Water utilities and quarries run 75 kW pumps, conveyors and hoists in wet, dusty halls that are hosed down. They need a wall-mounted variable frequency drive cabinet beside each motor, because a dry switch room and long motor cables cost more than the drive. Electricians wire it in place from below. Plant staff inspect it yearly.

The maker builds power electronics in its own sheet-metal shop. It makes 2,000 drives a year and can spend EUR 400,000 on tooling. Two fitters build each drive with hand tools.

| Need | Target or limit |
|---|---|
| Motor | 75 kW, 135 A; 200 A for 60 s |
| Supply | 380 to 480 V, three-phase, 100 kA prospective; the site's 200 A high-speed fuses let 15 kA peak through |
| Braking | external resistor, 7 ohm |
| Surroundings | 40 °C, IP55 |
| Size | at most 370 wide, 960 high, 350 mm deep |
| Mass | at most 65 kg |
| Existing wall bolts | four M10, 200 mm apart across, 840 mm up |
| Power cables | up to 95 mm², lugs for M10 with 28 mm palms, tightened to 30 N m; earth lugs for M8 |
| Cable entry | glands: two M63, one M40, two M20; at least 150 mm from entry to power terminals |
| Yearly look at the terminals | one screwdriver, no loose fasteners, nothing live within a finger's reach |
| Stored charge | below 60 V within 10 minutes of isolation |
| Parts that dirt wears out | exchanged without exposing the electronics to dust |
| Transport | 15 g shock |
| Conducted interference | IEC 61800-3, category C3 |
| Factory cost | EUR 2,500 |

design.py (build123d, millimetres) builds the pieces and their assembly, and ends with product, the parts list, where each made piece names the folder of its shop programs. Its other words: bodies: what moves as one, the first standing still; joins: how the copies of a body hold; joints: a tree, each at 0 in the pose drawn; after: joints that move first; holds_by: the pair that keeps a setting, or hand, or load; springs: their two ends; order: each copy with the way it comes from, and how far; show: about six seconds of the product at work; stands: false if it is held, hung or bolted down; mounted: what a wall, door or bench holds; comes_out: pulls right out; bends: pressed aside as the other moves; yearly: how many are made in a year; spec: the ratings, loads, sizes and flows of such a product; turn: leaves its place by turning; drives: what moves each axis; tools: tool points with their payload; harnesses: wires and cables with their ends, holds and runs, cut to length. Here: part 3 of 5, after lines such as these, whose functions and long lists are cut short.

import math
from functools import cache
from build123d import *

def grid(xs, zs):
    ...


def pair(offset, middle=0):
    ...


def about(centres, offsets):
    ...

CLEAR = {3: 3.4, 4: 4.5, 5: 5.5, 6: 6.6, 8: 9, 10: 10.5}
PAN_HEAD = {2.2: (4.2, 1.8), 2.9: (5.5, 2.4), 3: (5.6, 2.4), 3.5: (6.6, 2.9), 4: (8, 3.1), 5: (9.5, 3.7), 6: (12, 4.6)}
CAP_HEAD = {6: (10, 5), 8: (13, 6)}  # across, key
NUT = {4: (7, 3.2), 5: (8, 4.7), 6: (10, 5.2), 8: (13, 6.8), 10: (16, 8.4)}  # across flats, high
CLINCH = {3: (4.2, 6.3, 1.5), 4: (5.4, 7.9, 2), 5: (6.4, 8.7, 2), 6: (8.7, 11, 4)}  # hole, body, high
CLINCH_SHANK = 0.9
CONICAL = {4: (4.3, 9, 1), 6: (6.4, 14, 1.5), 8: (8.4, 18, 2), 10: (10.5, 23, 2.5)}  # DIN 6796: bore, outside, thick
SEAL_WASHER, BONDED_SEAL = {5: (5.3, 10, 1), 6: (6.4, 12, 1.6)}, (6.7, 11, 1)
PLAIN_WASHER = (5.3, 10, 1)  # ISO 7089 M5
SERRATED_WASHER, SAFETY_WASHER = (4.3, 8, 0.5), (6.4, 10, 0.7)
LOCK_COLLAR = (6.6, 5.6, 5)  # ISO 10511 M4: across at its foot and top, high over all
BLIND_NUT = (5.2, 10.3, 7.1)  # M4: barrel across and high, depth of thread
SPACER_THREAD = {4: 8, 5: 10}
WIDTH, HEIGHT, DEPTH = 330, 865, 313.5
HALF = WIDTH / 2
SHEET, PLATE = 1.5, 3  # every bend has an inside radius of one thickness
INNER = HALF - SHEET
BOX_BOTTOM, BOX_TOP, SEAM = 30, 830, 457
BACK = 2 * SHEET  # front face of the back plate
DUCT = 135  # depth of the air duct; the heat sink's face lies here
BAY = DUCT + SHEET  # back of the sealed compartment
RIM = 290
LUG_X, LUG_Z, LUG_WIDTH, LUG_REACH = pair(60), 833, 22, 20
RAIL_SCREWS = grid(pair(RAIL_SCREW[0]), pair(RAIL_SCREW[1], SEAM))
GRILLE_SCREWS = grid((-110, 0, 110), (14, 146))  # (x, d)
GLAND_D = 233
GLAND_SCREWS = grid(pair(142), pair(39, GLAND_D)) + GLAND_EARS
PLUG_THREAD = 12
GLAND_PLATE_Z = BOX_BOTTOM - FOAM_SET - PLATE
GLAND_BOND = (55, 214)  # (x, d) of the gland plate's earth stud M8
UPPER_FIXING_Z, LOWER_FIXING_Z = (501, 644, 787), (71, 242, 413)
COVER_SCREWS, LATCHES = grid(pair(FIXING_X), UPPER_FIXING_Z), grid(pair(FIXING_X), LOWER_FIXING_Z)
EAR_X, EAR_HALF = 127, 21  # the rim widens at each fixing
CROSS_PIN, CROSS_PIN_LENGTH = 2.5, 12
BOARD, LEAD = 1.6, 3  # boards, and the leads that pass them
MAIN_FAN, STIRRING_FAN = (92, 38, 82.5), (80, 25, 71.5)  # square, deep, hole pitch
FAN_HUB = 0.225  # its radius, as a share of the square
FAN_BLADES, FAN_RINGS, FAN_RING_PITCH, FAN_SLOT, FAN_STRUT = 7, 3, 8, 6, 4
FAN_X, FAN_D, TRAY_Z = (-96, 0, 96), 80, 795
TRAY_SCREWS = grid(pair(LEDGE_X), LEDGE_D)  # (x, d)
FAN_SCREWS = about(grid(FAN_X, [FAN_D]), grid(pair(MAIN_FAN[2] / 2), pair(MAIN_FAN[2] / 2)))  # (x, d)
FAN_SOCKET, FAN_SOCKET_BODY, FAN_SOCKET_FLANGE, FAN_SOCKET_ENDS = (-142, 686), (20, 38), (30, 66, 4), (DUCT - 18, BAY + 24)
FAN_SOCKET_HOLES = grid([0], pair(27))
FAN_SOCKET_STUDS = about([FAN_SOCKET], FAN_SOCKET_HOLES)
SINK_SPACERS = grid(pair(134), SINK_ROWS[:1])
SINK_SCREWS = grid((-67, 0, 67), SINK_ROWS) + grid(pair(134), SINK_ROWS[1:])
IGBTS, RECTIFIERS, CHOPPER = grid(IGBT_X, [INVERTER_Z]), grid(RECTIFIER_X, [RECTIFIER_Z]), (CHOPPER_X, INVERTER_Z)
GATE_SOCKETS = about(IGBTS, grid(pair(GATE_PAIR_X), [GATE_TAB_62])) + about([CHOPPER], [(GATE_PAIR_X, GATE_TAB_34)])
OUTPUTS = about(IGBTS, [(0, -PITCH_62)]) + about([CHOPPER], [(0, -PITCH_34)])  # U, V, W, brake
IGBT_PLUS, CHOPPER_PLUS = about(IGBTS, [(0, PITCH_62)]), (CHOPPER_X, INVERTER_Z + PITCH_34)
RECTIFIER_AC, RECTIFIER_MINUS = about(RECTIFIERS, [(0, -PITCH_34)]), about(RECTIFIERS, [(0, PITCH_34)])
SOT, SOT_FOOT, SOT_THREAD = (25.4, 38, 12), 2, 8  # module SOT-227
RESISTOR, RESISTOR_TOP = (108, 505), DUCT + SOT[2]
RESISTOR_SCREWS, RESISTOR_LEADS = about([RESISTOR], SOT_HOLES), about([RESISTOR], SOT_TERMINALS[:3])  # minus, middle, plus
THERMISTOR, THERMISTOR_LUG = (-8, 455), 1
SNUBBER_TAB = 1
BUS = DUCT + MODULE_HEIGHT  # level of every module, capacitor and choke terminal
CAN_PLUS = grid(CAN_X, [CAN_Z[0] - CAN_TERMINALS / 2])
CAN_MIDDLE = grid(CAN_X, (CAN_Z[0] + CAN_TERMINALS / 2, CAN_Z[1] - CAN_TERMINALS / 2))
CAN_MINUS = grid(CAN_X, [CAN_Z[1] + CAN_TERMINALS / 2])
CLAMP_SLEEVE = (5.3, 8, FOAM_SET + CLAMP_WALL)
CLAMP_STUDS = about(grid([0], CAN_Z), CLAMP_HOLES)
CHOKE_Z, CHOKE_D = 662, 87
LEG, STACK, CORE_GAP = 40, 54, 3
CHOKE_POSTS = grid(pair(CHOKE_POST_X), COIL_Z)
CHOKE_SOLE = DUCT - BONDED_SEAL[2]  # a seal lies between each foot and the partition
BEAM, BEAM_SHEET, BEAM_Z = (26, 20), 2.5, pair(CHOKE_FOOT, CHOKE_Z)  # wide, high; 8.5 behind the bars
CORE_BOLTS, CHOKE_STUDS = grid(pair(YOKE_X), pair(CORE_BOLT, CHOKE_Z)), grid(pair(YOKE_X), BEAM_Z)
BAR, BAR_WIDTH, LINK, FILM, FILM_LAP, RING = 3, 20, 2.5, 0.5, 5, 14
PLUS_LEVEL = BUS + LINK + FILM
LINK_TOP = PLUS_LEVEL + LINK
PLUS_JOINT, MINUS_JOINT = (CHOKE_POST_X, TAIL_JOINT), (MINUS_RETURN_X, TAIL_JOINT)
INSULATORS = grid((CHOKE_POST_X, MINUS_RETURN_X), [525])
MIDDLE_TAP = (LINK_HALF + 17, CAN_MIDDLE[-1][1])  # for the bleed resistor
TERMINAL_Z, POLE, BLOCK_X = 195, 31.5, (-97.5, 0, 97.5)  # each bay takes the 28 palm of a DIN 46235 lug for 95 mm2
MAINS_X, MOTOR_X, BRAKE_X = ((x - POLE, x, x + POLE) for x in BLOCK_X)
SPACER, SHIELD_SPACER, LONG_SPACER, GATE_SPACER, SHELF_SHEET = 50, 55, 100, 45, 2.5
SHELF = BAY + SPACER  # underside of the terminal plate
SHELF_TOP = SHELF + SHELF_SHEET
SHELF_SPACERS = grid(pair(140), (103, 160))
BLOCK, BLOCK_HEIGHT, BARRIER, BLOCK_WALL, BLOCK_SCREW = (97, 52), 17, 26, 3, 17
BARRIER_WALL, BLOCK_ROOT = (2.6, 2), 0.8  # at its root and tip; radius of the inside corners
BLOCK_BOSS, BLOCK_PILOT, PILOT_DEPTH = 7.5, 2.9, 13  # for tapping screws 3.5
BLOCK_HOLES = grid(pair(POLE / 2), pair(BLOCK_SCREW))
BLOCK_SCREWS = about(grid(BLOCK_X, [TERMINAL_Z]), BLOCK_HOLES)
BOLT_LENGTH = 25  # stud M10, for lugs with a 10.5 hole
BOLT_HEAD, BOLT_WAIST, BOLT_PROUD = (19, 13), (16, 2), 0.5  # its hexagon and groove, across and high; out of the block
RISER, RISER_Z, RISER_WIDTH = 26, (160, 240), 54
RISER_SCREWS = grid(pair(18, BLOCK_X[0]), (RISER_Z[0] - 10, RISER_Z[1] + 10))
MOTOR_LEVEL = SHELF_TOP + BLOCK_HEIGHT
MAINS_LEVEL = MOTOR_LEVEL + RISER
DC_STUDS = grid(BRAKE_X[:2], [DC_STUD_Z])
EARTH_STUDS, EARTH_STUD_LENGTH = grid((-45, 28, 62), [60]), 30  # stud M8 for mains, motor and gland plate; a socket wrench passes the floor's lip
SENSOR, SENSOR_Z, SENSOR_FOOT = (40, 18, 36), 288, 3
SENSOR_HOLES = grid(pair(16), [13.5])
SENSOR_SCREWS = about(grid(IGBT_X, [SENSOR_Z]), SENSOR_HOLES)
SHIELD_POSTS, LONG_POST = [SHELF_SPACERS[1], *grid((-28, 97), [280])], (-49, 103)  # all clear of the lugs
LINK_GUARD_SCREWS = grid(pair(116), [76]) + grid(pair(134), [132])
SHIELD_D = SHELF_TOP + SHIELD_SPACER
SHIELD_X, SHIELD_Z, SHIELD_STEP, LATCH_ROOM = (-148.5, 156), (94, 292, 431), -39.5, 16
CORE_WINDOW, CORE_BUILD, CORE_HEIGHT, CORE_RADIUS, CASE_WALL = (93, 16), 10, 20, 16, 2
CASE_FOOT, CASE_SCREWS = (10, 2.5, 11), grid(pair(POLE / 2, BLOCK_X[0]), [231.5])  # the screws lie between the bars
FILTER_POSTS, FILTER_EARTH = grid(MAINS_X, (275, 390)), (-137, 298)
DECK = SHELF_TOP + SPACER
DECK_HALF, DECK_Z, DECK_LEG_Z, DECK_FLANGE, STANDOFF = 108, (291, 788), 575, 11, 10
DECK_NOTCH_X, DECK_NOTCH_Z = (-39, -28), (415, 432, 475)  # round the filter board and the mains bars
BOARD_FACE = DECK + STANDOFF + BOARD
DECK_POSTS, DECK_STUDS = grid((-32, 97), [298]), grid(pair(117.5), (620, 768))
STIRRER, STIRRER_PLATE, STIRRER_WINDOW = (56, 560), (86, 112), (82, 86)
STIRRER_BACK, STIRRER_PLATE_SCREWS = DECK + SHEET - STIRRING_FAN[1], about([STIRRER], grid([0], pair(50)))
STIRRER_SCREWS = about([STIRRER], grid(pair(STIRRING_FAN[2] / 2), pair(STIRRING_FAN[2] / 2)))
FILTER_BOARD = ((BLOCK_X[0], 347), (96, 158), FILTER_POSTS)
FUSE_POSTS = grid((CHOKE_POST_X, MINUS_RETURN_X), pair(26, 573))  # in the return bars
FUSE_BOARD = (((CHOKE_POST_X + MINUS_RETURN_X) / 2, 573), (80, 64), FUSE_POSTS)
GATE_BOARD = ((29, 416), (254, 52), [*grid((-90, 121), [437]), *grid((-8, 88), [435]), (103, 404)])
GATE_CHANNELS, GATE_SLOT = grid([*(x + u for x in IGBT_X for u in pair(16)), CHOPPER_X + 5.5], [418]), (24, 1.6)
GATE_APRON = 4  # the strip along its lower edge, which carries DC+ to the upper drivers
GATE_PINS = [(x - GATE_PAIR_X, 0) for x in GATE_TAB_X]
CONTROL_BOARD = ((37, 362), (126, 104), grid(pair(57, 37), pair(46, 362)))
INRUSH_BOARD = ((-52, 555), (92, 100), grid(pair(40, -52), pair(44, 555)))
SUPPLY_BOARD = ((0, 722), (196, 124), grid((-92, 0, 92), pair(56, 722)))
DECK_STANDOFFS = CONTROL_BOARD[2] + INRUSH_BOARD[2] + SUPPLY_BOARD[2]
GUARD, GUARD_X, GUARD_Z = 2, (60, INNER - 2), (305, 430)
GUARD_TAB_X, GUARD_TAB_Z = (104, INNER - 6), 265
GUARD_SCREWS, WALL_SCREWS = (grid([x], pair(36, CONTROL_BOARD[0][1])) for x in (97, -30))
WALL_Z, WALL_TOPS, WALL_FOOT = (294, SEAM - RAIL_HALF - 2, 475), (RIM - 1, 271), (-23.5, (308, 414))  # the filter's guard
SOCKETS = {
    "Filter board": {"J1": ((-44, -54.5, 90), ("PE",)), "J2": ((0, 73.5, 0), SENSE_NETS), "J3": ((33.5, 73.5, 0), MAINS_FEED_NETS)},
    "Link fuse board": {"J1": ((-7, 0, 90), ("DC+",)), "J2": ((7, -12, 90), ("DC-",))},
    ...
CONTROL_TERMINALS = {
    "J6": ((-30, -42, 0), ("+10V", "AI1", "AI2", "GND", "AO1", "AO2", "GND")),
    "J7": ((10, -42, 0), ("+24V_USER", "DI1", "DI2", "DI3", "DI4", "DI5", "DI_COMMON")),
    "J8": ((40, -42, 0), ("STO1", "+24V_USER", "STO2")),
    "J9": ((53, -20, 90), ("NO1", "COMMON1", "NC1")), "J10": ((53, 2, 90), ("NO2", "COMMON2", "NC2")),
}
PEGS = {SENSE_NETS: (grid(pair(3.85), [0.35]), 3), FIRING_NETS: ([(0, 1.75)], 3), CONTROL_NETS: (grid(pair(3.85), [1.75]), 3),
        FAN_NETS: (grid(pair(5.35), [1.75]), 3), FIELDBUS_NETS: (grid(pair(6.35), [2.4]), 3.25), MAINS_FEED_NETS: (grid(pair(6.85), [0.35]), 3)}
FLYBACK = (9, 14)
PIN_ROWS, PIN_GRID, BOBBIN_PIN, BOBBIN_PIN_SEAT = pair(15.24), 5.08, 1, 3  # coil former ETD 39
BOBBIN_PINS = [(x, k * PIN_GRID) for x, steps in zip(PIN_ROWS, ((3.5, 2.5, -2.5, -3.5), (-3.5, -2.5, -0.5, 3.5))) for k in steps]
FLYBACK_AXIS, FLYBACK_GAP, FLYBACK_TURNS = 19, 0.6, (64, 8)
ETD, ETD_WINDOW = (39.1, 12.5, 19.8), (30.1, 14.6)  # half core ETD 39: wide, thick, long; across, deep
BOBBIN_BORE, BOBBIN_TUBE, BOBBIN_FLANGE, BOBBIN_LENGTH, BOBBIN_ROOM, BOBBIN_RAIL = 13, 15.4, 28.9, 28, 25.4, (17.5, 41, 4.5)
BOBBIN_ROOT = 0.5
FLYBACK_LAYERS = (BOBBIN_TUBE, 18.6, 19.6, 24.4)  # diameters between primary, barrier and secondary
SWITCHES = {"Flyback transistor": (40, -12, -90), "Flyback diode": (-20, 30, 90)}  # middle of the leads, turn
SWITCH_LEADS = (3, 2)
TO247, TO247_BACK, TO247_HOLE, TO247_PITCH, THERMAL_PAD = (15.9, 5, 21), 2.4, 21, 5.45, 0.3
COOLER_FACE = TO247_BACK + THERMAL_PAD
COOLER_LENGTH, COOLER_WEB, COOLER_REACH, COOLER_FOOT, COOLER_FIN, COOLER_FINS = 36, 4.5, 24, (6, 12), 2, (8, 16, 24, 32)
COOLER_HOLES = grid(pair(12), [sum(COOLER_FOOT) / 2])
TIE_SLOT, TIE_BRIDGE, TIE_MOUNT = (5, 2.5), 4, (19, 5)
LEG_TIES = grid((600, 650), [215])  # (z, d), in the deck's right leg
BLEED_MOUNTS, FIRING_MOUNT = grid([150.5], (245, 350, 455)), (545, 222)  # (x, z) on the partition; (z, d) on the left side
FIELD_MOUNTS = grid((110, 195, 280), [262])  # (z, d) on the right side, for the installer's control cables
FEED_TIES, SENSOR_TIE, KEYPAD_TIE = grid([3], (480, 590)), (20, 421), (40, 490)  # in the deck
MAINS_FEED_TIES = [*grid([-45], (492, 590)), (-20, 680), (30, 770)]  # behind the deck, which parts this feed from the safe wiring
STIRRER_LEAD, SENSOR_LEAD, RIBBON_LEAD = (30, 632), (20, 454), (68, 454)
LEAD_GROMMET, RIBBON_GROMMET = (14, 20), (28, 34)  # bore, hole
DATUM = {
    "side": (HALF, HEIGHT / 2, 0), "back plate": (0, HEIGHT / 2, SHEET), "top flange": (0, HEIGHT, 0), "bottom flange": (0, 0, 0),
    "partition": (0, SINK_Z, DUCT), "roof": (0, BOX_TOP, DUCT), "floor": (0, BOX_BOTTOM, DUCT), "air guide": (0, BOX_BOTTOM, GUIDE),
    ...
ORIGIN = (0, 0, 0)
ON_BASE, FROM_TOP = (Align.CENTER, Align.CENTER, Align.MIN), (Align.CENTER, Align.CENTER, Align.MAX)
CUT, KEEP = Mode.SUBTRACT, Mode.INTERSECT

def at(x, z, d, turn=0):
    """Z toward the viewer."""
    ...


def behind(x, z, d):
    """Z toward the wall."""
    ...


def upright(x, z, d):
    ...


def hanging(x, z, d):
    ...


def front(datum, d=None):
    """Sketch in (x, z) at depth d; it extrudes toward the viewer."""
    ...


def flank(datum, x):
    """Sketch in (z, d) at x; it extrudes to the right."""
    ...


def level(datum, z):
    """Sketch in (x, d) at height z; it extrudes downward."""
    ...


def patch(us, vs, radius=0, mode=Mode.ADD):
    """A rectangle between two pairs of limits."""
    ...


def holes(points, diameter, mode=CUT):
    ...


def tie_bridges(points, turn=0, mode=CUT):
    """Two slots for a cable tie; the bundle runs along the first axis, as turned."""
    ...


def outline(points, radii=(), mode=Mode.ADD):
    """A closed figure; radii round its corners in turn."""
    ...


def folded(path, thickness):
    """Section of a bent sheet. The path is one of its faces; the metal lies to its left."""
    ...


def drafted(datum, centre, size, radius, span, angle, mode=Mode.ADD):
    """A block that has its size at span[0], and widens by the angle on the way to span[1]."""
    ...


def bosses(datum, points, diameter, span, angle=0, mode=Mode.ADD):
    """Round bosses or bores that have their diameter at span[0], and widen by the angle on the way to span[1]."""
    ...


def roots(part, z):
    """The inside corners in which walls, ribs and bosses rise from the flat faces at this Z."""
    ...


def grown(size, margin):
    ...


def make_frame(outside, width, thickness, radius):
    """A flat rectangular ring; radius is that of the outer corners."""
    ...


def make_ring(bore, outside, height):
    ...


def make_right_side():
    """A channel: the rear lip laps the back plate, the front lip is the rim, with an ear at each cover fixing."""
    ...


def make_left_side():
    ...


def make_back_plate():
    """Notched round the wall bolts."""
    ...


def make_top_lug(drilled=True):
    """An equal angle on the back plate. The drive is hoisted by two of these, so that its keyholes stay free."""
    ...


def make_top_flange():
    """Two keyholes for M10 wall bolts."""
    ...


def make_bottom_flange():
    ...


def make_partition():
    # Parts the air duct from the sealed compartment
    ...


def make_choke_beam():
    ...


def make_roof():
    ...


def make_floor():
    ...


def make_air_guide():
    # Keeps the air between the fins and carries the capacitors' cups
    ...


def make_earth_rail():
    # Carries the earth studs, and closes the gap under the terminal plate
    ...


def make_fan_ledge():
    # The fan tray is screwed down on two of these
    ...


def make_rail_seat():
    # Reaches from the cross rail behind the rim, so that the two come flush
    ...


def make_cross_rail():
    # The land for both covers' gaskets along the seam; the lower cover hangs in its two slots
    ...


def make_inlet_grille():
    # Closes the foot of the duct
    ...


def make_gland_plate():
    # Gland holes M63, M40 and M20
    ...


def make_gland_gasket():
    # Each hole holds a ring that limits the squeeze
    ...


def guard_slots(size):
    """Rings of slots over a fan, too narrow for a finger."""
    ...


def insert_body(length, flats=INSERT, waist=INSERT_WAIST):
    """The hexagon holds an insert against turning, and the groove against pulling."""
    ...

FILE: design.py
def make_terminal_bolt():
    """A mould-in stud M10; the origin lies in the face that bears the bar."""
    head = insert_body(BOLT_HEAD[1], BOLT_HEAD[0], BOLT_WAIST)
    with BuildPart() as bolt:
        Cylinder(5, BOLT_LENGTH, align=FROM_TOP)
        chamfer(bolt.edges().sort_by(Axis.Z)[0], 0.6)
        add(head, rotation=(0, 0, 90))
    return bolt.part


def block_inserts():
    return [Location((x, 0, BLOCK_HEIGHT), (180, 0, 0)) * make_terminal_bolt() for x in (-POLE, 0, POLE)]


def make_terminal_block(pockets=True):
    # Three poles between barriers. It is moulded round its studs, and takes the spanner's torque and the cables' pull
    poles, floor, top, inserts = grid((-POLE, 0, POLE), [0]), BLOCK_HEIGHT - BOLT_PROUD, BLOCK_HEIGHT + BARRIER, block_inserts()
    under, root, tip = floor - BLOCK_WALL, *((POLE - wall) / 2 for wall in BARRIER_WALL)
    with BuildPart() as block:
        drafted(ORIGIN, (0, 0), BLOCK, 1, (0, top), -0.6)
        with BuildSketch(Plane.XZ):
            for x, _ in poles:
                outline([(x - root, floor), (x + root, floor), (x + tip, top), (x - tip, top)], [1, 1])
        extrude(amount=BLOCK[1], both=True, mode=CUT)
        drafted(ORIGIN, (0, 0), grown(BLOCK, -BLOCK_WALL), BLOCK_WALL / 2, (0, under), -0.6, CUT)
        with BuildSketch(), Locations(*poles):
            RegularPolygon(BOLT_HEAD[0] / 2 + 2.5, 6, major_radius=False, rotation=90)
        extrude(amount=under, taper=-0.6)
        bosses(ORIGIN, BLOCK_HOLES, BLOCK_BOSS, (0, under), 0.6)
        fillet(roots(block.part, under), BLOCK_ROOT)
        bosses(ORIGIN, BLOCK_HOLES, BLOCK_PILOT, (0, PILOT_DEPTH), -0.6, CUT)
        fillet(roots(block.part, PILOT_DEPTH), BLOCK_ROOT)
        if pockets:
            add(inserts, mode=CUT)
    return block.part


def make_current_sensor():
    """CT window 21 x 11."""
    with BuildPart() as sensor:
        Box(*SENSOR, align=ON_BASE)
        fillet(sensor.edges().filter_by(Axis.Y).group_by(Axis.Z)[-1], 3)
        with BuildSketch():
            patch(pair(SENSOR[0] / 2), (0, SENSOR_HOLES[0][1] + 4), 2)
            holes(SENSOR_HOLES, CLEAR[3])
        extrude(amount=SENSOR_FOOT)
        with Locations((0, 0, BLOCK_HEIGHT + BAR / 2)):
            Box(BAR_WIDTH + 1, SENSOR[1], 11, mode=CUT)
        with Locations((0, SENSOR[1] / 2 + 2, SENSOR[2] - 3)):  # four-pin socket
            Box(11, 4, 5)
    return sensor.part


def make_core_case():
    # A trough for the filter core; three slots in its floor space the mains bars, and two forked feet lie on the riser
    x, z, d = DATUM["core case"]
    room, top = grown(CORE_WINDOW, CORE_BUILD + 0.3), CORE_HEIGHT + 2 * CASE_WALL
    (wide, thick, long), sole, screw, slot = CASE_FOOT, d - SHELF_TOP - RISER, CASE_SCREWS[0][1] - z, CLEAR[4] / 2
    seat = screw + PAN_HEAD[4][0] / 2
    with BuildPart() as foot:
        with BuildSketch(Plane.YZ):
            outline([(sole, -long), (sole, seat), (sole + 0.05, 0), (sole - thick - 1.5, 0), (sole - thick, seat), (sole - thick, -long)])
        extrude(amount=wide, both=True)
        with BuildSketch(Plane.XZ):
            outline([(-wide, 0), (-wide / 2, -long), (-slot - 0.2, -long), (-slot, screw + slot), (slot, screw + slot), (slot + 0.2, -long),
                     (wide / 2, -long), (wide, 0)], [0, 1, 0.5, 2, 2, 0.5, 1])
        extrude(amount=-2 * sole, mode=KEEP)
    with BuildPart() as case:
        drafted(ORIGIN, (0, 0), grown(room, CASE_WALL), CORE_RADIUS + 0.3 + CASE_WALL, (top, 0), 0.6)
        drafted(ORIGIN, (0, 0), room, CORE_RADIUS + 0.3, (CASE_WALL, top), 0.6, CUT)
        drafted(ORIGIN, (0, 0), grown(CORE_WINDOW, -0.3), 6, (CASE_WALL, top), -0.6)
        drafted(ORIGIN, (0, 0), grown(CORE_WINDOW, -0.3 - CASE_WALL), 4, (CASE_WALL, top), 0.6, CUT)
        fillet(roots(case.part, CASE_WALL), CASE_WALL / 4)
        with GridLocations(POLE, 0, 2, 1):
            add(foot.part)
        with GridLocations(POLE, 0, 3, 1):
            Box(BAR_WIDTH + 0.4, BAR + 0.2, CASE_WALL, align=ON_BASE, mode=CUT)
    return case.part


def make_filter_core():
    # All three mains bars pass it once, as a common-mode choke
    return make_frame(grown(CORE_WINDOW, CORE_BUILD), CORE_BUILD, CORE_HEIGHT, CORE_RADIUS)


def make_core_potting():
    # Poured over the brittle core, level with the trough's rim
    span = (CASE_WALL + CORE_HEIGHT, 2 * CASE_WALL + CORE_HEIGHT)
    play = 0.3 + CORE_HEIGHT * math.tan(math.radians(0.6))
    with BuildPart() as potting:
        drafted(ORIGIN, (0, 0), grown(CORE_WINDOW, CORE_BUILD + play), CORE_RADIUS + play, span, 0.6)
        drafted(ORIGIN, (0, 0), grown(CORE_WINDOW, -play), 6.3 - play, span, -0.6, CUT)
    return potting.part


def make_terminal_shield():
    # Keeps fingers off the power terminals and the filter. Over the mains it lies on rim and cross rail
    # Over the other terminals it steps back, so that the control wires run in front of it
    datum, (left, right), (low, step, high), edge = DATUM["shield"], SHIELD_X, SHIELD_Z, 2 - EAR_X
    (below, above), last, wing = pair(LATCH_ROOM, LOWER_FIXING_Z[1]), LOWER_FIXING_Z[2] - LATCH_ROOM, SHIELD_STEP - 2 * GUARD
    with BuildPart() as shield:
        with BuildSketch(level(datum, high)):
            folded([(left, RIM), (SHIELD_STEP, RIM), (SHIELD_STEP, SHIELD_D), (right, SHIELD_D)], GUARD)
        extrude(amount=high - low)
        with BuildSketch(front(datum)):
            outline([(left, low), (right, low), (right, step), (wing, step), (wing, high), (edge, high), (edge, last), (left, last),
                     (left, above), (edge, above), (edge, below), (left, below)], [4, 4, 4, 1.5, *[4] * 8])
            holes([*SHIELD_POSTS, LONG_POST], CLEAR[5])
        extrude(amount=RIM + GUARD - SHIELD_D, mode=KEEP)
    return shield.part


# ---- Deck and boards

def make_board_deck():
    # A hat on the partition; its flanged tongue reaches down to the terminal plate's spacers
    datum, (low, high), (shallow, deep), (jog_low, jog_high, end) = DATUM["deck"], DECK_Z, DECK_NOTCH_X, DECK_NOTCH_Z
    leg, foot = DECK_HALF - SHEET, EAR_X - 1
    with BuildPart() as deck:
        with BuildSketch(level(datum, high)):
            folded([(-foot, BAY), (-leg, BAY), (-leg, DECK), (leg, DECK), (leg, BAY), (foot, BAY)], SHEET)
        extrude(amount=high - low)
        with BuildSketch(flank(datum, -HALF)):
            patch((0, DECK_LEG_Z), (0, DECK - DECK_FLANGE), 3)
            for z in BEAM_Z:  # the legs bridge the choke's beams
                patch(pair(BEAM[0] / 2 + 5, z), (0, BAY + BEAM[1] + 2), 3)
        extrude(amount=WIDTH, mode=CUT)
        with BuildSketch(front(datum, DECK - DECK_FLANGE)):
            outline([(-HALF, 0), (shallow, 0), (shallow, jog_low), (deep, jog_high), (deep, end), (-HALF, end)], [0, 0, 3, 3, 3])
            for points, diameter in ((DECK_STANDOFFS, CLINCH[3][0]), (GUARD_SCREWS + WALL_SCREWS + STIRRER_PLATE_SCREWS, CLINCH[4][0]),
                                     (DECK_POSTS, CLEAR[5]), ([STIRRER_LEAD, SENSOR_LEAD], LEAD_GROMMET[1]), ([RIBBON_LEAD], RIBBON_GROMMET[1])):
                holes(points, diameter, Mode.ADD)
            tie_bridges([*FEED_TIES, *MAINS_FEED_TIES, SENSOR_TIE, KEYPAD_TIE], 90, Mode.ADD)
            with Locations(STIRRER):
                RectangleRounded(*STIRRER_WINDOW, 4)
        extrude(amount=DECK_FLANGE + SHEET, mode=CUT)
        with BuildSketch(flank(datum, leg)):
            tie_bridges(LEG_TIES, mode=Mode.ADD)
        extrude(amount=SHEET, mode=CUT)
        bosses(datum, DECK_STUDS, CLEAR[5], (BAY, BAY + SHEET), mode=CUT)
    return deck.part


def make_stirrer_plate():
    # Guards the stirring fan and holds it in the deck's window, from which it is changed with two screws
    guard = guard_slots(STIRRING_FAN[0])
    with BuildPart() as plate:
        with BuildSketch(front(DATUM["stirrer plate"])):
            with Locations(STIRRER):
                RectangleRounded(*STIRRER_PLATE, 8)
                add(guard, mode=CUT)
            holes(STIRRER_SCREWS + STIRRER_PLATE_SCREWS, CLEAR[4])
        extrude(amount=SHEET)
    return plate.part


def make_chopper_guard():
    # Keeps fingers and the installer's control wires off the brake bar and the chopper, and lies under the relays' pins
    (left, right), (low, high), (tab_left, tab_right) = GUARD_X, GUARD_Z, GUARD_TAB_X
    with BuildPart() as guard:
        with BuildSketch(front(DATUM["guard"])):
            outline([(left, low), (tab_left, low), (tab_left, GUARD_TAB_Z), (tab_right, GUARD_TAB_Z), (tab_right, low - 10), (right, low),
                     (right, high), (left, high)], [3] * 8)
            holes(CONTROL_BOARD[2][1::2], CLINCH[3][0] + 2)
            holes(GUARD_SCREWS, CLEAR[4])
        extrude(amount=GUARD)
    return guard.part


def make_filter_guard():
    # A wall on the deck, up to the shield, between the control board and the filter; it runs on under the cross rail
    datum, (low, rail, high), (tall, short), (toe, foot) = DATUM["filter guard"], WALL_Z, WALL_TOPS, WALL_FOOT
    hem = datum[2] + 2 * GUARD + 1
    with BuildPart() as guard:
        with BuildSketch(level(datum, high)):
            folded([(SHIELD_STEP, tall), (SHIELD_STEP, datum[2]), (toe, datum[2])], GUARD)
        extrude(amount=high - low)
        with BuildSketch(flank(datum, SHIELD_STEP)):
            outline([(low, hem), (low, tall), (rail, tall), (rail, short), (high, short), (high, hem)], [3] * 6)
            patch(foot, (datum[2], hem))
        extrude(amount=toe - SHIELD_STEP, mode=KEEP)
        bosses(datum, WALL_SCREWS, CLEAR[4], (datum[2], hem), mode=CUT)
    return guard.part


def make_board(name, centre, size, fixings, hole=3.2):
    with BuildPart() as board:
        with BuildSketch():
            RectangleRounded(*size, 2)
            holes([(x - centre[0], z - centre[1]) for x, z in fixings], hole)
            for (x, y, turn), nets in SOCKETS.get(name, {}).values():
                if nets in PEGS:
                    with Locations(Location((x, y), turn)):
                        holes(*PEGS[nets])
        extrude(amount=BOARD)
    return board.part


def make_filter_board():
    return make_board("Filter board", *FILTER_BOARD, hole=4.3)


def make_link_fuse_board():
    return make_board("Link fuse board", *FUSE_BOARD, hole=4.3)


def make_gate_board():
    """A slot under each driver and its converter lengthens the creepage."""
    plain, datum = make_board("Gate board", *GATE_BOARD, hole=4.3), (*GATE_BOARD[0], 0)
    wide, high = GATE_BOARD[1]
    with BuildPart() as board:
        add(plain)
        with BuildSketch():
            patch(pair(wide / 2), pair(GATE_APRON, -high / 2), 2)
        extrude(amount=BOARD)
        with BuildSketch(front(datum)):
            with Locations(*GATE_CHANNELS):
                SlotOverall(*GATE_SLOT)
            holes(about(GATE_SOCKETS, GATE_PINS), 1.4, Mode.ADD)
        extrude(amount=BOARD, mode=CUT)
    return board.part


def make_control_board():
    plain = make_board("Control board", *CONTROL_BOARD)
    with BuildPart() as board:
        add(plain)
        for (x, y, turn), nets in CONTROL_TERMINALS.values():
            with Locations(Location((x, y), turn)), GridLocations(PIN_GRID, 0, len(nets), 1):
                Hole(0.7)
    return board.part


def make_control_terminal(poles):
    """A header with its screw plug, pluggable 5.08; the wires come from -Y."""
    wide, entry, top = poles * PIN_GRID, -20, 15
    with BuildPart() as terminal:
        with BuildSketch():
            patch(pair(wide / 2 + 1), (-10, 2))
        extrude(amount=8.6)
        with BuildSketch(Plane.YZ):
            outline([(-10, 0.5), (-10, 8.6), (-12, 8.6), (-13, top), (entry + 1.5, top), (entry, 9), (entry, 0.5)])
        extrude(amount=wide / 2, both=True)
        with GridLocations(PIN_GRID, 0, poles, 1):
            Box(0.95, 0.95, LEAD, align=FROM_TOP)
            with Locations((0, entry, 4.5)):
                Box(3, 12, 3.6, mode=CUT)
            with Locations((0, entry + 4.3, top)):  # screw head and its slot
                Cylinder(2, 1.5, align=FROM_TOP, mode=CUT)
                Box(0.7, 3.6, 2.5, align=FROM_TOP, mode=CUT)
    return terminal.part

def make_inrush_board():
    return make_board("Inrush board", *INRUSH_BOARD)


def make_supply_board():
    plain = make_board("Supply board", *SUPPLY_BOARD)
    with BuildPart() as board:
        add(plain)
        with Locations(*[Location((x, y), turn) for x, y, turn in SWITCHES.values()]), Locations(*COOLER_HOLES):
            Hole(1.6)
        with Locations(*about([FLYBACK], BOBBIN_PINS)):
            Hole(BOBBIN_PIN / 2 + 0.1)
        for (x, y, turn), leads in zip(SWITCHES.values(), SWITCH_LEADS):
            with Locations(Location((x, y), turn)), GridLocations(2 * TO247_PITCH / (leads - 1), 0, leads, 1):
                Hole(0.75)
    return board.part


# ---- Flyback converter

def make_flyback_core():
    # Half an ETD 39; its middle leg is ground short by half the air gap
    (wide, thick, long), (window, deep) = ETD, ETD_WINDOW
    with BuildPart() as core:
        Box(thick, wide, long, align=ON_BASE)
        fillet(core.edges().filter_by(Axis.Z), 0.5)
        Cylinder(window / 2, deep, align=ON_BASE, mode=CUT)
        bosses(ORIGIN, [(0, 0)], thick - 0.1, (FLYBACK_GAP / 2, deep))
    return core.part


def winding_room():
    """All between the bobbin's flanges; it widens up and down from the axis, for draft."""
    reach, half = 45, BOBBIN_ROOM / 2
    side = [(half + reach * math.tan(math.radians(0.6)) * abs(way), FLYBACK_AXIS + way * reach) for way in (-1, 0, 1)]
    with BuildPart() as room:
        with BuildSketch(Plane.XZ):
            outline([*side, *[(-x, z) for x, z in side[::-1]]])
        extrude(amount=reach, both=True)
    return room.part


def bobbin_bore(way):
    """Half the bore, from the middle outward."""
    with BuildPart() as bore:
        with Locations(Plane((0, 0, FLYBACK_AXIS), z_dir=(way, 0, 0))):
            Cone(BOBBIN_BORE / 2, BOBBIN_BORE / 2 + 0.13, BOBBIN_LENGTH / 2, align=ON_BASE)
    return bore.part


def wire_slots():
    """They lead the windings' ends to the pins, and core out the rails."""
    with BuildPart() as slots:
        with BuildSketch(Plane.YZ):
            for y in (k * PIN_GRID for k in range(-3, 4)):
                outline([(y - 1, 2.5), (y + 1, 2.5), (y + 1.1, 0), (y - 1.1, 0)], [0.6, 0.6])
        extrude(amount=BOBBIN_RAIL[0], both=True)
    return slots.part


def make_flyback_bobbin():
    # Coil former ETD 39, lying on two rails of pins; the origin is on the board
    (end, wide, high), room, slots, bores = BOBBIN_RAIL, winding_room(), wire_slots(), [bobbin_bore(way) for way in pair(1)]
    with BuildPart() as bobbin:
        for x, inset in ((0, 0), (end, 0.3)):
            with BuildSketch(Plane.YZ.offset(x)):
                patch(pair(wide / 2 - inset), (0, high - inset))
        loft(ruled=True)
        mirror(about=Plane.YZ)
        with BuildSketch(Plane.YZ):
            holes([(0, FLYBACK_AXIS)], BOBBIN_FLANGE, Mode.ADD)
            patch(pair(11), (0, FLYBACK_AXIS))
        extrude(amount=BOBBIN_LENGTH / 2, both=True)
        add(room, mode=CUT)
        with BuildSketch(Plane.XY.offset(FLYBACK_AXIS)):  # the tube flares into its flanges
            patch(pair(BOBBIN_LENGTH / 2), (0, BOBBIN_TUBE / 2 + BOBBIN_ROOT))
            patch(pair(BOBBIN_ROOM / 2 + 0.15), (BOBBIN_TUBE / 2, BOBBIN_FLANGE), BOBBIN_ROOT, CUT)
        revolve(axis=Axis((0, 0, FLYBACK_AXIS), (1, 0, 0)))
        add([*bores, slots], mode=CUT)
        with BuildSketch(Plane.XY.offset(FLYBACK_AXIS - ETD[1] / 2)):  # each half of the core rests on two ledges
            for way, y in grid(pair(1), pair(7)):
                patch((way * BOBBIN_LENGTH / 2, way * (BOBBIN_LENGTH / 2 + 2.9)), pair(4, y))
        extrude(amount=-1.3)
        fillet(roots(bobbin.part, FLYBACK_AXIS - ETD[1] / 2 - 1.3), BOBBIN_ROOT)
        bosses(ORIGIN, BOBBIN_PINS, BOBBIN_PIN, (0, BOBBIN_PIN_SEAT), mode=CUT)
    return bobbin.part


def make_bobbin_pin():
    """Its barbed end is pressed into a rail."""
    with BuildPart() as pin:
        Cylinder(BOBBIN_PIN / 2 + 0.04, BOBBIN_PIN_SEAT, align=ON_BASE)
        Cylinder(BOBBIN_PIN / 2, LEAD, align=FROM_TOP)
    return pin.part


def make_flyback_primary():
    # Two layers of triple-insulated wire
    with BuildPart() as winding:
        Cylinder(FLYBACK_LAYERS[1] / 2, BOBBIN_ROOM, align=ON_BASE)
        Hole(BOBBIN_TUBE / 2)
        fillet(winding.edges().filter_by(GeomType.CIRCLE).group_by(SortBy.RADIUS)[0], BOBBIN_ROOT)
    return winding.part


def make_flyback_barrier():
    return make_ring(*FLYBACK_LAYERS[1:3], BOBBIN_ROOM)


def make_flyback_secondary():
    # One layer of litz wire
    return make_ring(*FLYBACK_LAYERS[2:], BOBBIN_ROOM)


def make_to247(leads):
    """It stands on the board, with its back toward +Y."""
    wide, thick, high = TO247
    foot = TO247_HOLE + 6 - high
    with BuildPart() as device:
        with BuildSketch(level(ORIGIN, TO247_BACK)):
            patch(pair(wide / 2), (foot, foot + high), 0.5)
            holes([(0, TO247_HOLE)], 3.6)
        extrude(amount=thick)
        with Locations((0, 0, foot)), GridLocations(2 * TO247_PITCH / (leads - 1), 0, leads, 1):
            Box(1.2, 0.6, foot + LEAD, align=FROM_TOP)
    return device.part


def make_thermal_pad():
    with BuildPart() as pad:
        with BuildSketch(level(ORIGIN, COOLER_FACE)):
            patch(pair(11), (TO247_HOLE - 19, TO247_HOLE + 9), 1)
            holes([(0, TO247_HOLE)], 3.1)
        extrude(amount=THERMAL_PAD)
    return pad.part


def make_board_cooler():
    # An extrusion whose fins stand upright in use; its foot keeps back from the leads
    back, top = COOLER_FACE + COOLER_WEB, COOLER_FINS[-1] + COOLER_FIN
    with BuildPart() as cooler:
        with BuildSketch(Plane.YZ) as section:
            patch((COOLER_FACE, back), (4, top))
            patch(COOLER_FOOT, (0, COOLER_FINS[0]))
            for height in COOLER_FINS:
                patch((back, COOLER_REACH), (height, height + COOLER_FIN))
            fillet(section.vertices(), 0.5)
        extrude(amount=COOLER_LENGTH / 2, both=True)
        bosses(ORIGIN, COOLER_HOLES, 3, (0, COOLER_FINS[1] - 1), mode=CUT)
        with BuildSketch(level(ORIGIN, back)):
            holes([(0, TO247_HOLE)], 3, Mode.ADD)
        extrude(amount=COOLER_WEB, mode=CUT)
    return cooler.part


# ---- Wiring hardware

def make_fan_socket():
    """Sealed twelve-way receptacle; its gasketed flange lies on the partition, and its mouth in the duct."""
    datum, (mouth, rear) = (0, 0, BAY), FAN_SOCKET_ENDS
    with BuildPart() as socket:
        with BuildSketch():
            RectangleRounded(*FAN_SOCKET_FLANGE[:2], 6)
            holes(FAN_SOCKET_HOLES, CLEAR[4])
        extrude(amount=FAN_SOCKET_FLANGE[2])
        with BuildSketch(front(datum, mouth)):
            RectangleRounded(*FAN_SOCKET_BODY, 3)
        extrude(amount=rear - mouth)
        with BuildSketch(front(datum, mouth)):
            RectangleRounded(*grown(FAN_SOCKET_BODY, -1.8), 1)
        extrude(amount=15, mode=CUT)
        with BuildSketch(front(datum, mouth + 1)):  # wedge lock and pins
            Rectangle(2, 22)
            with GridLocations(9, 4.4, 2, 6):
                Circle(0.8)
        extrude(amount=15)
    return socket.part


def make_tie_mount():
    """The bundle runs along Y, over the bridge."""
    side, high = TIE_MOUNT
    with BuildPart() as mount:
        with BuildSketch():
            RectangleRounded(side, side, 2)
        extrude(amount=2)
        Box(TIE_BRIDGE, 9, high, align=ON_BASE)
        with Locations((0, 0, 2)):
            Box(TIE_BRIDGE, TIE_SLOT[0], 1.8, align=ON_BASE, mode=CUT)
    return mount.part


# ---- Fans: the air leaves through the struts, at Z = 0

def make_fan_frame(size, deep, pitch):
    bore, hub, corners = size / 2 - 1.5, FAN_HUB * size, grid(pair(pitch / 2), pair(pitch / 2))
    with BuildPart() as frame:
        for top in (0, 4 - deep):
            with BuildSketch(Plane.XY.offset(top)):
                RectangleRounded(size, size, 5)
            extrude(amount=-4)
        Cylinder(bore + 1.3, deep, align=FROM_TOP)
        bosses(ORIGIN, corners, 8.5, (-deep, 0))
        for turn in pair(45):
            Box(pitch * math.sqrt(2), 2.5, deep, rotation=(0, 0, turn), align=FROM_TOP)
        bosses(ORIGIN, corners, CLEAR[4], (-deep, 0), mode=CUT)
        Cylinder(bore, deep, align=FROM_TOP, mode=CUT)
        for turn in pair(45):
            Box(size, FAN_STRUT, 3, rotation=(0, 0, turn), align=FROM_TOP)
        Cylinder(hub, 3, align=FROM_TOP)
        Cylinder(hub - 3, deep - 6, align=FROM_TOP)  # stator, with the bearings inside
        bosses(ORIGIN, [(0, 0)], 4.05, (-deep, -4), mode=CUT)
    return frame.part


def make_impeller(size, deep, pitch):
    tip, hub, low, high = size / 2 - 3, FAN_HUB * size, 2 - deep, -4
    with BuildPart() as blade:
        for radius, slope in ((hub - 10, 55), (tip, 42)):
            with BuildSketch(Plane.YZ.offset(radius)):
                with Locations((0, (low + high) / 2)):
                    Rectangle((high - low - 6) / math.sin(math.radians(slope)), 1.5, rotation=-slope)
        loft(ruled=True)
        add(make_ring(2 * hub - 2, 2 * tip, deep).moved(Location((0, 0, -deep))), mode=KEEP)
    with BuildPart() as impeller:
        bosses(ORIGIN, [(0, 0)], 2 * hub, (low, high))
        with PolarLocations(0, FAN_BLADES):
            add(blade.part)
        bosses(ORIGIN, [(0, 0)], 2 * hub - 5, (5.9 - deep, high), mode=CUT)
        bosses(ORIGIN, [(0, 0)], 4, (low, high - 1))
    return impeller.part


# ---- Standard parts

@cache
def make_pan_screw(size, length, pointed=False):
    """ISO 7045, or a pointed tapping screw."""
    across, high = PAN_HEAD[size]
    tip = (size / 10, 0.8 * size) if pointed else (0.4 * size, 0.1 * size)
    with BuildPart() as screw:
        with BuildSketch(Plane.XZ):
            outline([(across / 2, high), (0, high), (0, -length), (tip[0], -length), (size / 2, tip[1] - length), (size / 2, 0), (across / 2, 0)],
                    [0.58 * high])
        revolve(axis=Axis.Z)
        with BuildSketch(Plane.XY.offset(high)):
            for turn in (0, 90):
                Rectangle(0.5 * across, 0.2 * size, rotation=turn)
        extrude(amount=-0.6 * high, mode=CUT)
    return screw.part


def hexagon(across, span, mode=Mode.ADD):
    with BuildSketch(Plane.XY.offset(span[0])) as section:
        RegularPolygon(across / 2, 6, major_radius=False)
    extrude(section.sketch, amount=span[1] - span[0], mode=mode)


@cache
def make_cap_screw(size, length):
    """ISO 4762."""
    across, key = CAP_HEAD[size]
    with BuildPart() as screw:
        Cylinder(across / 2, size, align=ON_BASE)
        Cylinder(size / 2, length, align=FROM_TOP)
        rims = screw.edges().filter_by(GeomType.CIRCLE).sort_by(Axis.Z)
        chamfer([rims[0], rims[-1]], 0.6)
        hexagon(key, (0.45 * size, size), CUT)
    return screw.part


def make_nut(size, sizes=NUT):
    with BuildPart() as nut:
        hexagon(sizes[size][0], (0, sizes[size][1]))
        Hole(size / 2)
    return nut.part


def make_fan_nut():
    """ISO 10511 M4, with a nylon ring in its collar."""
    (foot, top, high), plain = LOCK_COLLAR, make_nut(4)
    with BuildPart() as nut:
        add(plain)
        with Locations((0, 0, NUT[4][1])):
            Cone(foot / 2, top / 2, high - NUT[4][1], align=ON_BASE)
        Hole(2)
    return nut.part


def make_clinch_nut(size):
    shank, body, high = CLINCH[size]
    with BuildPart() as nut:
        Cylinder(body / 2, high, align=ON_BASE)
        Cylinder(shank / 2, CLINCH_SHANK, align=FROM_TOP)
        Hole(size / 2)
    return nut.part


def make_blind_nut():
    """A clinch nut M4 with a closed end, which lets no water through its sheet."""
    (shank, flange, high), (barrel, length, deep) = CLINCH[4], BLIND_NUT
    with BuildPart() as nut:
        Cylinder(barrel / 2, length, align=ON_BASE)
        chamfer(nut.edges().sort_by(Axis.Z)[-1], 0.6)
        Cylinder(flange / 2, high, align=ON_BASE)
        Cylinder(shank / 2, CLINCH_SHANK, align=FROM_TOP)
        bosses(ORIGIN, [(0, 0)], 4, (-CLINCH_SHANK, deep - CLINCH_SHANK), mode=CUT)
    return nut.part


def make_stud(size, length, head=0):
    """A flush clinch stud, or a weld stud with its head behind the sheet."""
    with BuildPart() as stud:
        Cylinder(size / 2, length, align=ON_BASE)
        chamfer(stud.edges().sort_by(Axis.Z)[-1], 0.6)
        if head:
            Cylinder(head / 2, 2, align=FROM_TOP)
    return stud.part


def make_spacer(size, length, male=True):
    """Hexagon spacer, male or female below, and female above."""
    with BuildPart() as spacer:
        hexagon(NUT[size][0], (0, length))
        if male:
            Cylinder(size / 2, SPACER_THREAD[size], align=FROM_TOP)
        else:
            Cylinder(size / 2, SPACER_THREAD[size] + 2, align=ON_BASE, mode=CUT)
        with Locations((0, 0, length)):
            Hole(size / 2, SPACER_THREAD[size] + 2)
    return spacer.part


def make_rivet(size, grip):
    with BuildPart() as rivet:
        with BuildSketch(Plane.XZ):
            with BuildLine():
                RadiusArc((0, 0.6 * size), (0.875 * size, 0), 0.94 * size)
                Polyline((0.875 * size, 0), (size / 2, 0), (size / 2, -grip / 2), (0, -grip / 2), (0, 0.6 * size))
            make_face()
        revolve(axis=Axis.Z)
        mirror(about=Plane.XY.offset(-grip / 2))
    return rivet.part


def make_cross_pin():
    """ISO 8742: the grooves swell its middle third."""
    with BuildPart() as pin:
        Cylinder(CROSS_PIN / 2, CROSS_PIN_LENGTH, align=ON_BASE)
        chamfer(pin.edges().filter_by(GeomType.CIRCLE), 0.25)
        with Locations((0, 0, CROSS_PIN_LENGTH / 2)):
            Cylinder(CROSS_PIN / 2 + 0.045, CROSS_PIN_LENGTH / 3)
    return pin.part


def make_blanking_plug(size):
    """Closes a gland hole until the installer fits his gland."""
    with BuildPart() as plug:
        Cylinder(size / 2 + 3.5, 4, align=ON_BASE)
        chamfer(plug.edges().sort_by(Axis.Z)[-1], 1)
        Cylinder(size / 2, PLUG_THREAD, align=FROM_TOP)
        Cylinder(size / 2 - 3, PLUG_THREAD, align=FROM_TOP, mode=CUT)
        with Locations((0, 0, 4)):
            Box(size / 2, 2.5, 2, align=FROM_TOP, mode=CUT)
    return plug.part


def make_grommet(bore, hole):
    """Its groove takes the sheet, from Z = 0."""
    with BuildPart() as grommet:
        bosses(ORIGIN, [(0, 0)], hole, (0, SHEET))
        bosses(ORIGIN, [(0, 0)], hole + 8, (SHEET, SHEET + 4), -20)
        bosses(ORIGIN, [(0, 0)], hole + 2, (0, -2.5), -35)
        Hole(bore / 2)
    return grommet.part


# ---- Where the repeated pieces stand, by what they are used for

def each(points, d, place=at):
    return [place(x, z, d) for x, z in points]


def along(points, z, place=upright):
    return [place(x, z, d) for x, d in points]


def crosswise(x, z, d):
    """Z to the right, X toward the wall."""
    return at(x, z, d) * Rotation(0, 90, 0)


def on_supply(x, y, turn=0):
    """On the supply board's face."""
    return at(SUPPLY_BOARD[0][0] + x, SUPPLY_BOARD[0][1] + y, BOARD_FACE, turn)


def terminal_places(poles):
    x, z = CONTROL_BOARD[0]
    return [at(x + u, z + v, BOARD_FACE, turn) for (u, v, turn), nets in CONTROL_TERMINALS.values() if len(nets) == poles]


def on_flyback_axis(x, way=1):
    return on_supply(*FLYBACK) * Location((x, 0, FLYBACK_AXIS), (0, 90 * way, 0))


def lifted(places, height):
    return [place * Location((0, 0, height)) for place in places]


# Bolted joints in the path of current: the face that takes the conical washer
STUD_SEATS = {"mains": each(grid(MAINS_X, [TERMINAL_Z]), MAINS_LEVEL + BAR), "motor": each(grid(MOTOR_X + BRAKE_X, [TERMINAL_Z]), MOTOR_LEVEL + BAR)}
SHORT_SEATS = {"rectifier DC": each(RECTIFIERS + RECTIFIER_MINUS, BUS + BAR), "insulators": each(INSULATORS, BUS + BAR),
               "link minus": each([*CAN_MIDDLE, *CAN_MINUS, CHOPPER], BUS + LINK), "rectifier AC": each(RECTIFIER_AC, BUS + BAR)}
LONG_SEATS = {"link plus": each([*CAN_PLUS, CHOPPER_PLUS], LINK_TOP), "snubbers": each(IGBTS + IGBT_PLUS, LINK_TOP + SNUBBER_TAB)}
POST_SEATS = {"outputs": each(OUTPUTS, MOTOR_LEVEL + BAR)}
NUT_SEATS = {"tails": [at(*PLUS_JOINT, LINK_TOP), at(*MINUS_JOINT, BUS + LINK + BAR)],
             "DC links": [at(*DC_STUDS[0], BUS + LINK + BAR), at(*DC_STUDS[1], LINK_TOP + BAR)]}
CHOKE_SEATS = {"choke posts": each(CHOKE_POSTS, BUS + BAR)}
TAP_SEATS = {"middle tap": each([MIDDLE_TAP], BUS + LINK), "filter earth": each([FILTER_EARTH], SHELF_TOP)}
EARTH_SEATS = {"earth lugs": each(EARTH_STUDS[:2], SHELF + NUT[8][1])}
BOND_SEATS = {"gland bond": along([GLAND_BOND], GLAND_PLATE_Z + PLATE), "rail bond": each(EARTH_STUDS[2:], SHELF + NUT[8][1])}
RESISTOR_SEATS = {"resistor leads": each(RESISTOR_LEADS, RESISTOR_TOP)}
BOARD_SEATS = {"filter board": each(FILTER_POSTS, MAINS_LEVEL + STANDOFF + BOARD), "fuse board": each(FUSE_POSTS, BUS + STANDOFF + BOARD)}
# Serrated washers lock the screws of the coated pieces, and bite through the coat to earth them
COATED_SEATS = {"cross rail": each(RAIL_SCREWS, RIM), "fan tray": along(TRAY_SCREWS, TRAY_Z + SHEET), "grille": along(GRILLE_SCREWS, BOX_BOTTOM - PLATE, hanging)}
BEAM_SEATS = {"choke": each(CHOKE_STUDS, BAY + BEAM_SHEET)}
CLAMP_SEATS = each(CLAMP_STUDS, BAY + CLAMP_SLEEVE[2])
COOLERS = [on_supply(*place) for place in SWITCHES.values()]


def on_washers(seats, size):
    return {use: lifted(places, CONICAL[size][2]) for use, places in seats.items()}


PLACES = {
    "Clinch nut M3": {"Terminal plate-1": each(SENSOR_SCREWS, SHELF, behind)},
    "Clinch nut M4": {"Air guide-1": along(GRILLE_SCREWS[:3], BOX_BOTTOM + SHEET),
                      **{f"Fan ledge-{k + 1}": along(TRAY_SCREWS[k::2], TRAY_Z - SHEET, hanging) for k in range(2)},
                      **{f"Rail seat-{k + 1}": each(RAIL_SCREWS[k::2], RIM - 2 * SHEET, behind) for k in range(2)},
                      "Terminal plate-1": each(RISER_SCREWS + LINK_GUARD_SCREWS, SHELF, behind),
                      "Mains riser-1": each(CASE_SCREWS, SHELF_TOP + RISER - SHEET, behind),
                      "Board deck-1": each(GUARD_SCREWS + WALL_SCREWS + STIRRER_PLATE_SCREWS, DECK, behind)},
    "Blind nut M4": {"Floor-1": along(GRILLE_SCREWS[3:], BOX_BOTTOM + SHEET)},
    "Clinch nut M5": {"Floor-1": along(GLAND_SCREWS, BOX_BOTTOM + SHEET), "Terminal plate-1": each([*SHIELD_POSTS[1:], LONG_POST, *DECK_POSTS], SHELF, behind)},
    "Clinch nut M6": {"Left side-1": each(COVER_SCREWS[::2], RIM - SHEET, behind), "Right side-1": each(COVER_SCREWS[1::2], RIM - SHEET, behind)},
    "Clinch stud M4": {"Partition-1": each(FAN_SOCKET_STUDS, DUCT), "Middle plate-1": each([MIDDLE_TAP], BUS), "Terminal plate-1": each([FILTER_EARTH], SHELF)},
    "Clinch stud M5": {"Partition-1": each(CLAMP_STUDS + DECK_STUDS + SHELF_SPACERS, DUCT)},
    "Clinch stud M6": {"Minus plate-1": each([DC_STUDS[0], MINUS_JOINT], BUS), "Plus plate-1": each(DC_STUDS[1:], PLUS_LEVEL),
                       "Plus return bar-1": each([PLUS_JOINT], BUS)},
    "Clinch stud M6 long": {f"Choke bracket-{k + 1}": each(CHOKE_STUDS[k::2], CHOKE_SOLE - PLATE) for k in range(2)},
    "Clinch stud M8": {"Gland plate-1": along([GLAND_BOND], GLAND_PLATE_Z)},
    "Standoff": {"Board deck-1": each(DECK_STANDOFFS, DECK)},
    "Bar standoff": {**{f"Mains bar L{k + 1}-1": each(FILTER_POSTS[k::3], MAINS_LEVEL) for k in range(3)},
                     "Plus return bar-1": each(FUSE_POSTS[::2], BUS), "Minus return bar-1": each(FUSE_POSTS[1::2], BUS)},
    "Screw M3x8": {"control board": each(CONTROL_BOARD[2], BOARD_FACE), "deck boards": each(INRUSH_BOARD[2] + SUPPLY_BOARD[2], BOARD_FACE),
                   "sensors": each(SENSOR_SCREWS, SHELF_TOP + SENSOR_FOOT),
                   "coolers": [cooler * Location((x, y, -BOARD), (180, 0, 0)) for cooler in COOLERS for x, y in COOLER_HOLES]},
    "Screw M3x10": {"switches": [cooler * Location((0, TO247_BACK - TO247[1], TO247_HOLE), (90, 0, 0)) for cooler in COOLERS]},
    "Screw M4x8": {"thermistor": each([THERMISTOR], DUCT + THERMISTOR_LUG), "gate board": each(GATE_BOARD[2], DUCT + GATE_SPACER + BOARD),
                   "riser": each(RISER_SCREWS, SHELF_TOP + SHEET), "core case": each(CASE_SCREWS, SHELF_TOP + RISER + CASE_FOOT[1]),
                   **{use: lifted(places, SERRATED_WASHER[2]) for use, places in COATED_SEATS.items()},
                   "resistor": each(RESISTOR_SCREWS, DUCT + SOT_FOOT), **on_washers({**RESISTOR_SEATS, **BOARD_SEATS}, 4),
                   "link guards": each(LINK_GUARD_SCREWS, SHELF_TOP + GUARD),
                   "guards": each(GUARD_SCREWS + WALL_SCREWS, DECK + SHEET + GUARD), "stirrer plate": each(STIRRER_PLATE_SCREWS, DECK + 2 * SHEET)},
    "Screw M5x12": {"sink": each(SINK_SCREWS, BAY), "terminal plate": each([SHELF_SPACERS[0], *SHELF_SPACERS[2:], *SINK_SPACERS], SHELF_TOP),
                    "deck": each(DECK_POSTS, DECK + SHEET), "shield": [*each(SHIELD_POSTS, SHIELD_D + GUARD), at(*LONG_POST, RIM + GUARD)],
                    "gland plate": along(GLAND_SCREWS, GLAND_PLATE_Z - SEAL_WASHER[5][2], hanging)},
    "Screw M6x12": on_washers(SHORT_SEATS, 6),
    "Screw M6x16": on_washers(LONG_SEATS, 6),
    "Output screw": on_washers(POST_SEATS, 6),
    "Choke post screw": on_washers(CHOKE_SEATS, 8),
    "Block screw": {"mains block": each(BLOCK_SCREWS[:4], SHELF_TOP + RISER - SHEET, behind), "motor blocks": each(BLOCK_SCREWS[4:], SHELF, behind)},
    "Terminal bolt": {use: [place * Location((0, 0, -BAR), (180, 0, 0)) for place in places] for use, places in STUD_SEATS.items()},
    "Conical washer M4": {**TAP_SEATS, **RESISTOR_SEATS, **BOARD_SEATS},
    "Conical washer M6": {**SHORT_SEATS, **LONG_SEATS, **POST_SEATS, **NUT_SEATS, **BEAM_SEATS, "core": each(CORE_BOLTS, CHOKE_D + STACK / 2 + PLATE)},
    "Conical washer M8": {**CHOKE_SEATS, **EARTH_SEATS, **BOND_SEATS},
    "Conical washer M10": STUD_SEATS,
    "Serrated washer": COATED_SEATS,
    "Plain washer": {"clamps": CLAMP_SEATS, "shield": each([LONG_POST], SHELF_TOP)},
    "Fan nut": {"main fans": along(FAN_SCREWS, TRAY_Z - MAIN_FAN[1], hanging), "stirring fan": each(STIRRER_SCREWS, STIRRER_BACK, behind)},
    "Nut M4": {"fan socket": each(FAN_SOCKET_STUDS, BAY + FAN_SOCKET_FLANGE[2]), **on_washers(TAP_SEATS, 4)},
    "Nut M5": {"clamps": lifted(CLAMP_SEATS, PLAIN_WASHER[2]), "deck": each(DECK_STUDS, BAY + SHEET)},
    "Nut M6": on_washers({**NUT_SEATS, **BEAM_SEATS}, 6),
    "Nut M8": {"earth studs": each(EARTH_STUDS, SHELF), **on_washers({**EARTH_SEATS, **BOND_SEATS}, 8)},
    "Nut M10": on_washers(STUD_SEATS, 10),
    "Spacer": {"terminal plate": each(SINK_SPACERS, BAY), "deck": each(DECK_POSTS, SHELF_TOP)},
    "Tie mount": {"Partition-1": each(BLEED_MOUNTS, BAY), "Left side-1": [crosswise(-INNER, *FIRING_MOUNT) * Rotation(0, 0, 90)],
                  "Right side-1": [crosswise(INNER, *mount) * Rotation(0, 180, 0) for mount in FIELD_MOUNTS]},
}
PRESSED_IN = [piece for piece in PLACES if piece.startswith(("Clinch", "Blind nut", "Standoff", "Bar standoff"))]


def places_of(piece):
    return [place for places in PLACES[piece].values() for place in places]


def spread(part, places):
    return [place * part for place in places]


if __name__ == "__main__":
    assembly = Compound(children=[
        at(*DATUM["back plate"]) * make_back_plate(),  # Back plate-1
        *spread(make_top_lug(), each(grid(LUG_X, [LUG_Z]), BACK)),  # Top lug
        at(-HALF, *DATUM["side"][1:]) * make_left_side(),  # Left side-1
        at(*DATUM["side"]) * make_right_side(),  # Right side-1
        at(*DATUM["top flange"]) * make_top_flange(),  # Top flange-1
        at(*DATUM["bottom flange"]) * make_bottom_flange(),  # Bottom flange-1
        at(*DATUM["partition"]) * make_partition(),  # Partition-1
        *spread(make_choke_beam(), each(grid([0], BEAM_Z), BAY)),  # Choke beam
        at(*DATUM["roof"]) * make_roof(),  # Roof-1
        at(*DATUM["floor"]) * make_floor(),  # Floor-1
        at(*DATUM["air guide"]) * make_air_guide(),  # Air guide-1
        at(*DATUM["earth rail"]) * make_earth_rail(),  # Earth rail-1
        *spread(make_stud(8, EARTH_STUD_LENGTH, head=14), each(EARTH_STUDS, SHELF - SHEET)),  # Earth stud
        *spread(make_fan_ledge(), [at(-INNER, *DATUM["fan ledge"][1:]) * Rotation(0, 180, 0), at(*DATUM["fan ledge"])]),  # Fan ledge
        *spread(make_rail_seat(), [at(*DATUM["rail seat"], turn) for turn in (180, 0)]),  # Rail seat
        at(*DATUM["cross rail"]) * make_cross_rail(),  # Cross rail-1
        at(*DATUM["grille"]) * make_inlet_grille(),  # Inlet grille-1
        at(*DATUM["gland plate"]) * make_gland_plate(),  # Gland plate-1
        upright(0, GLAND_PLATE_Z + PLATE, GLAND_D) * make_gland_gasket(),  # Gland gasket-1
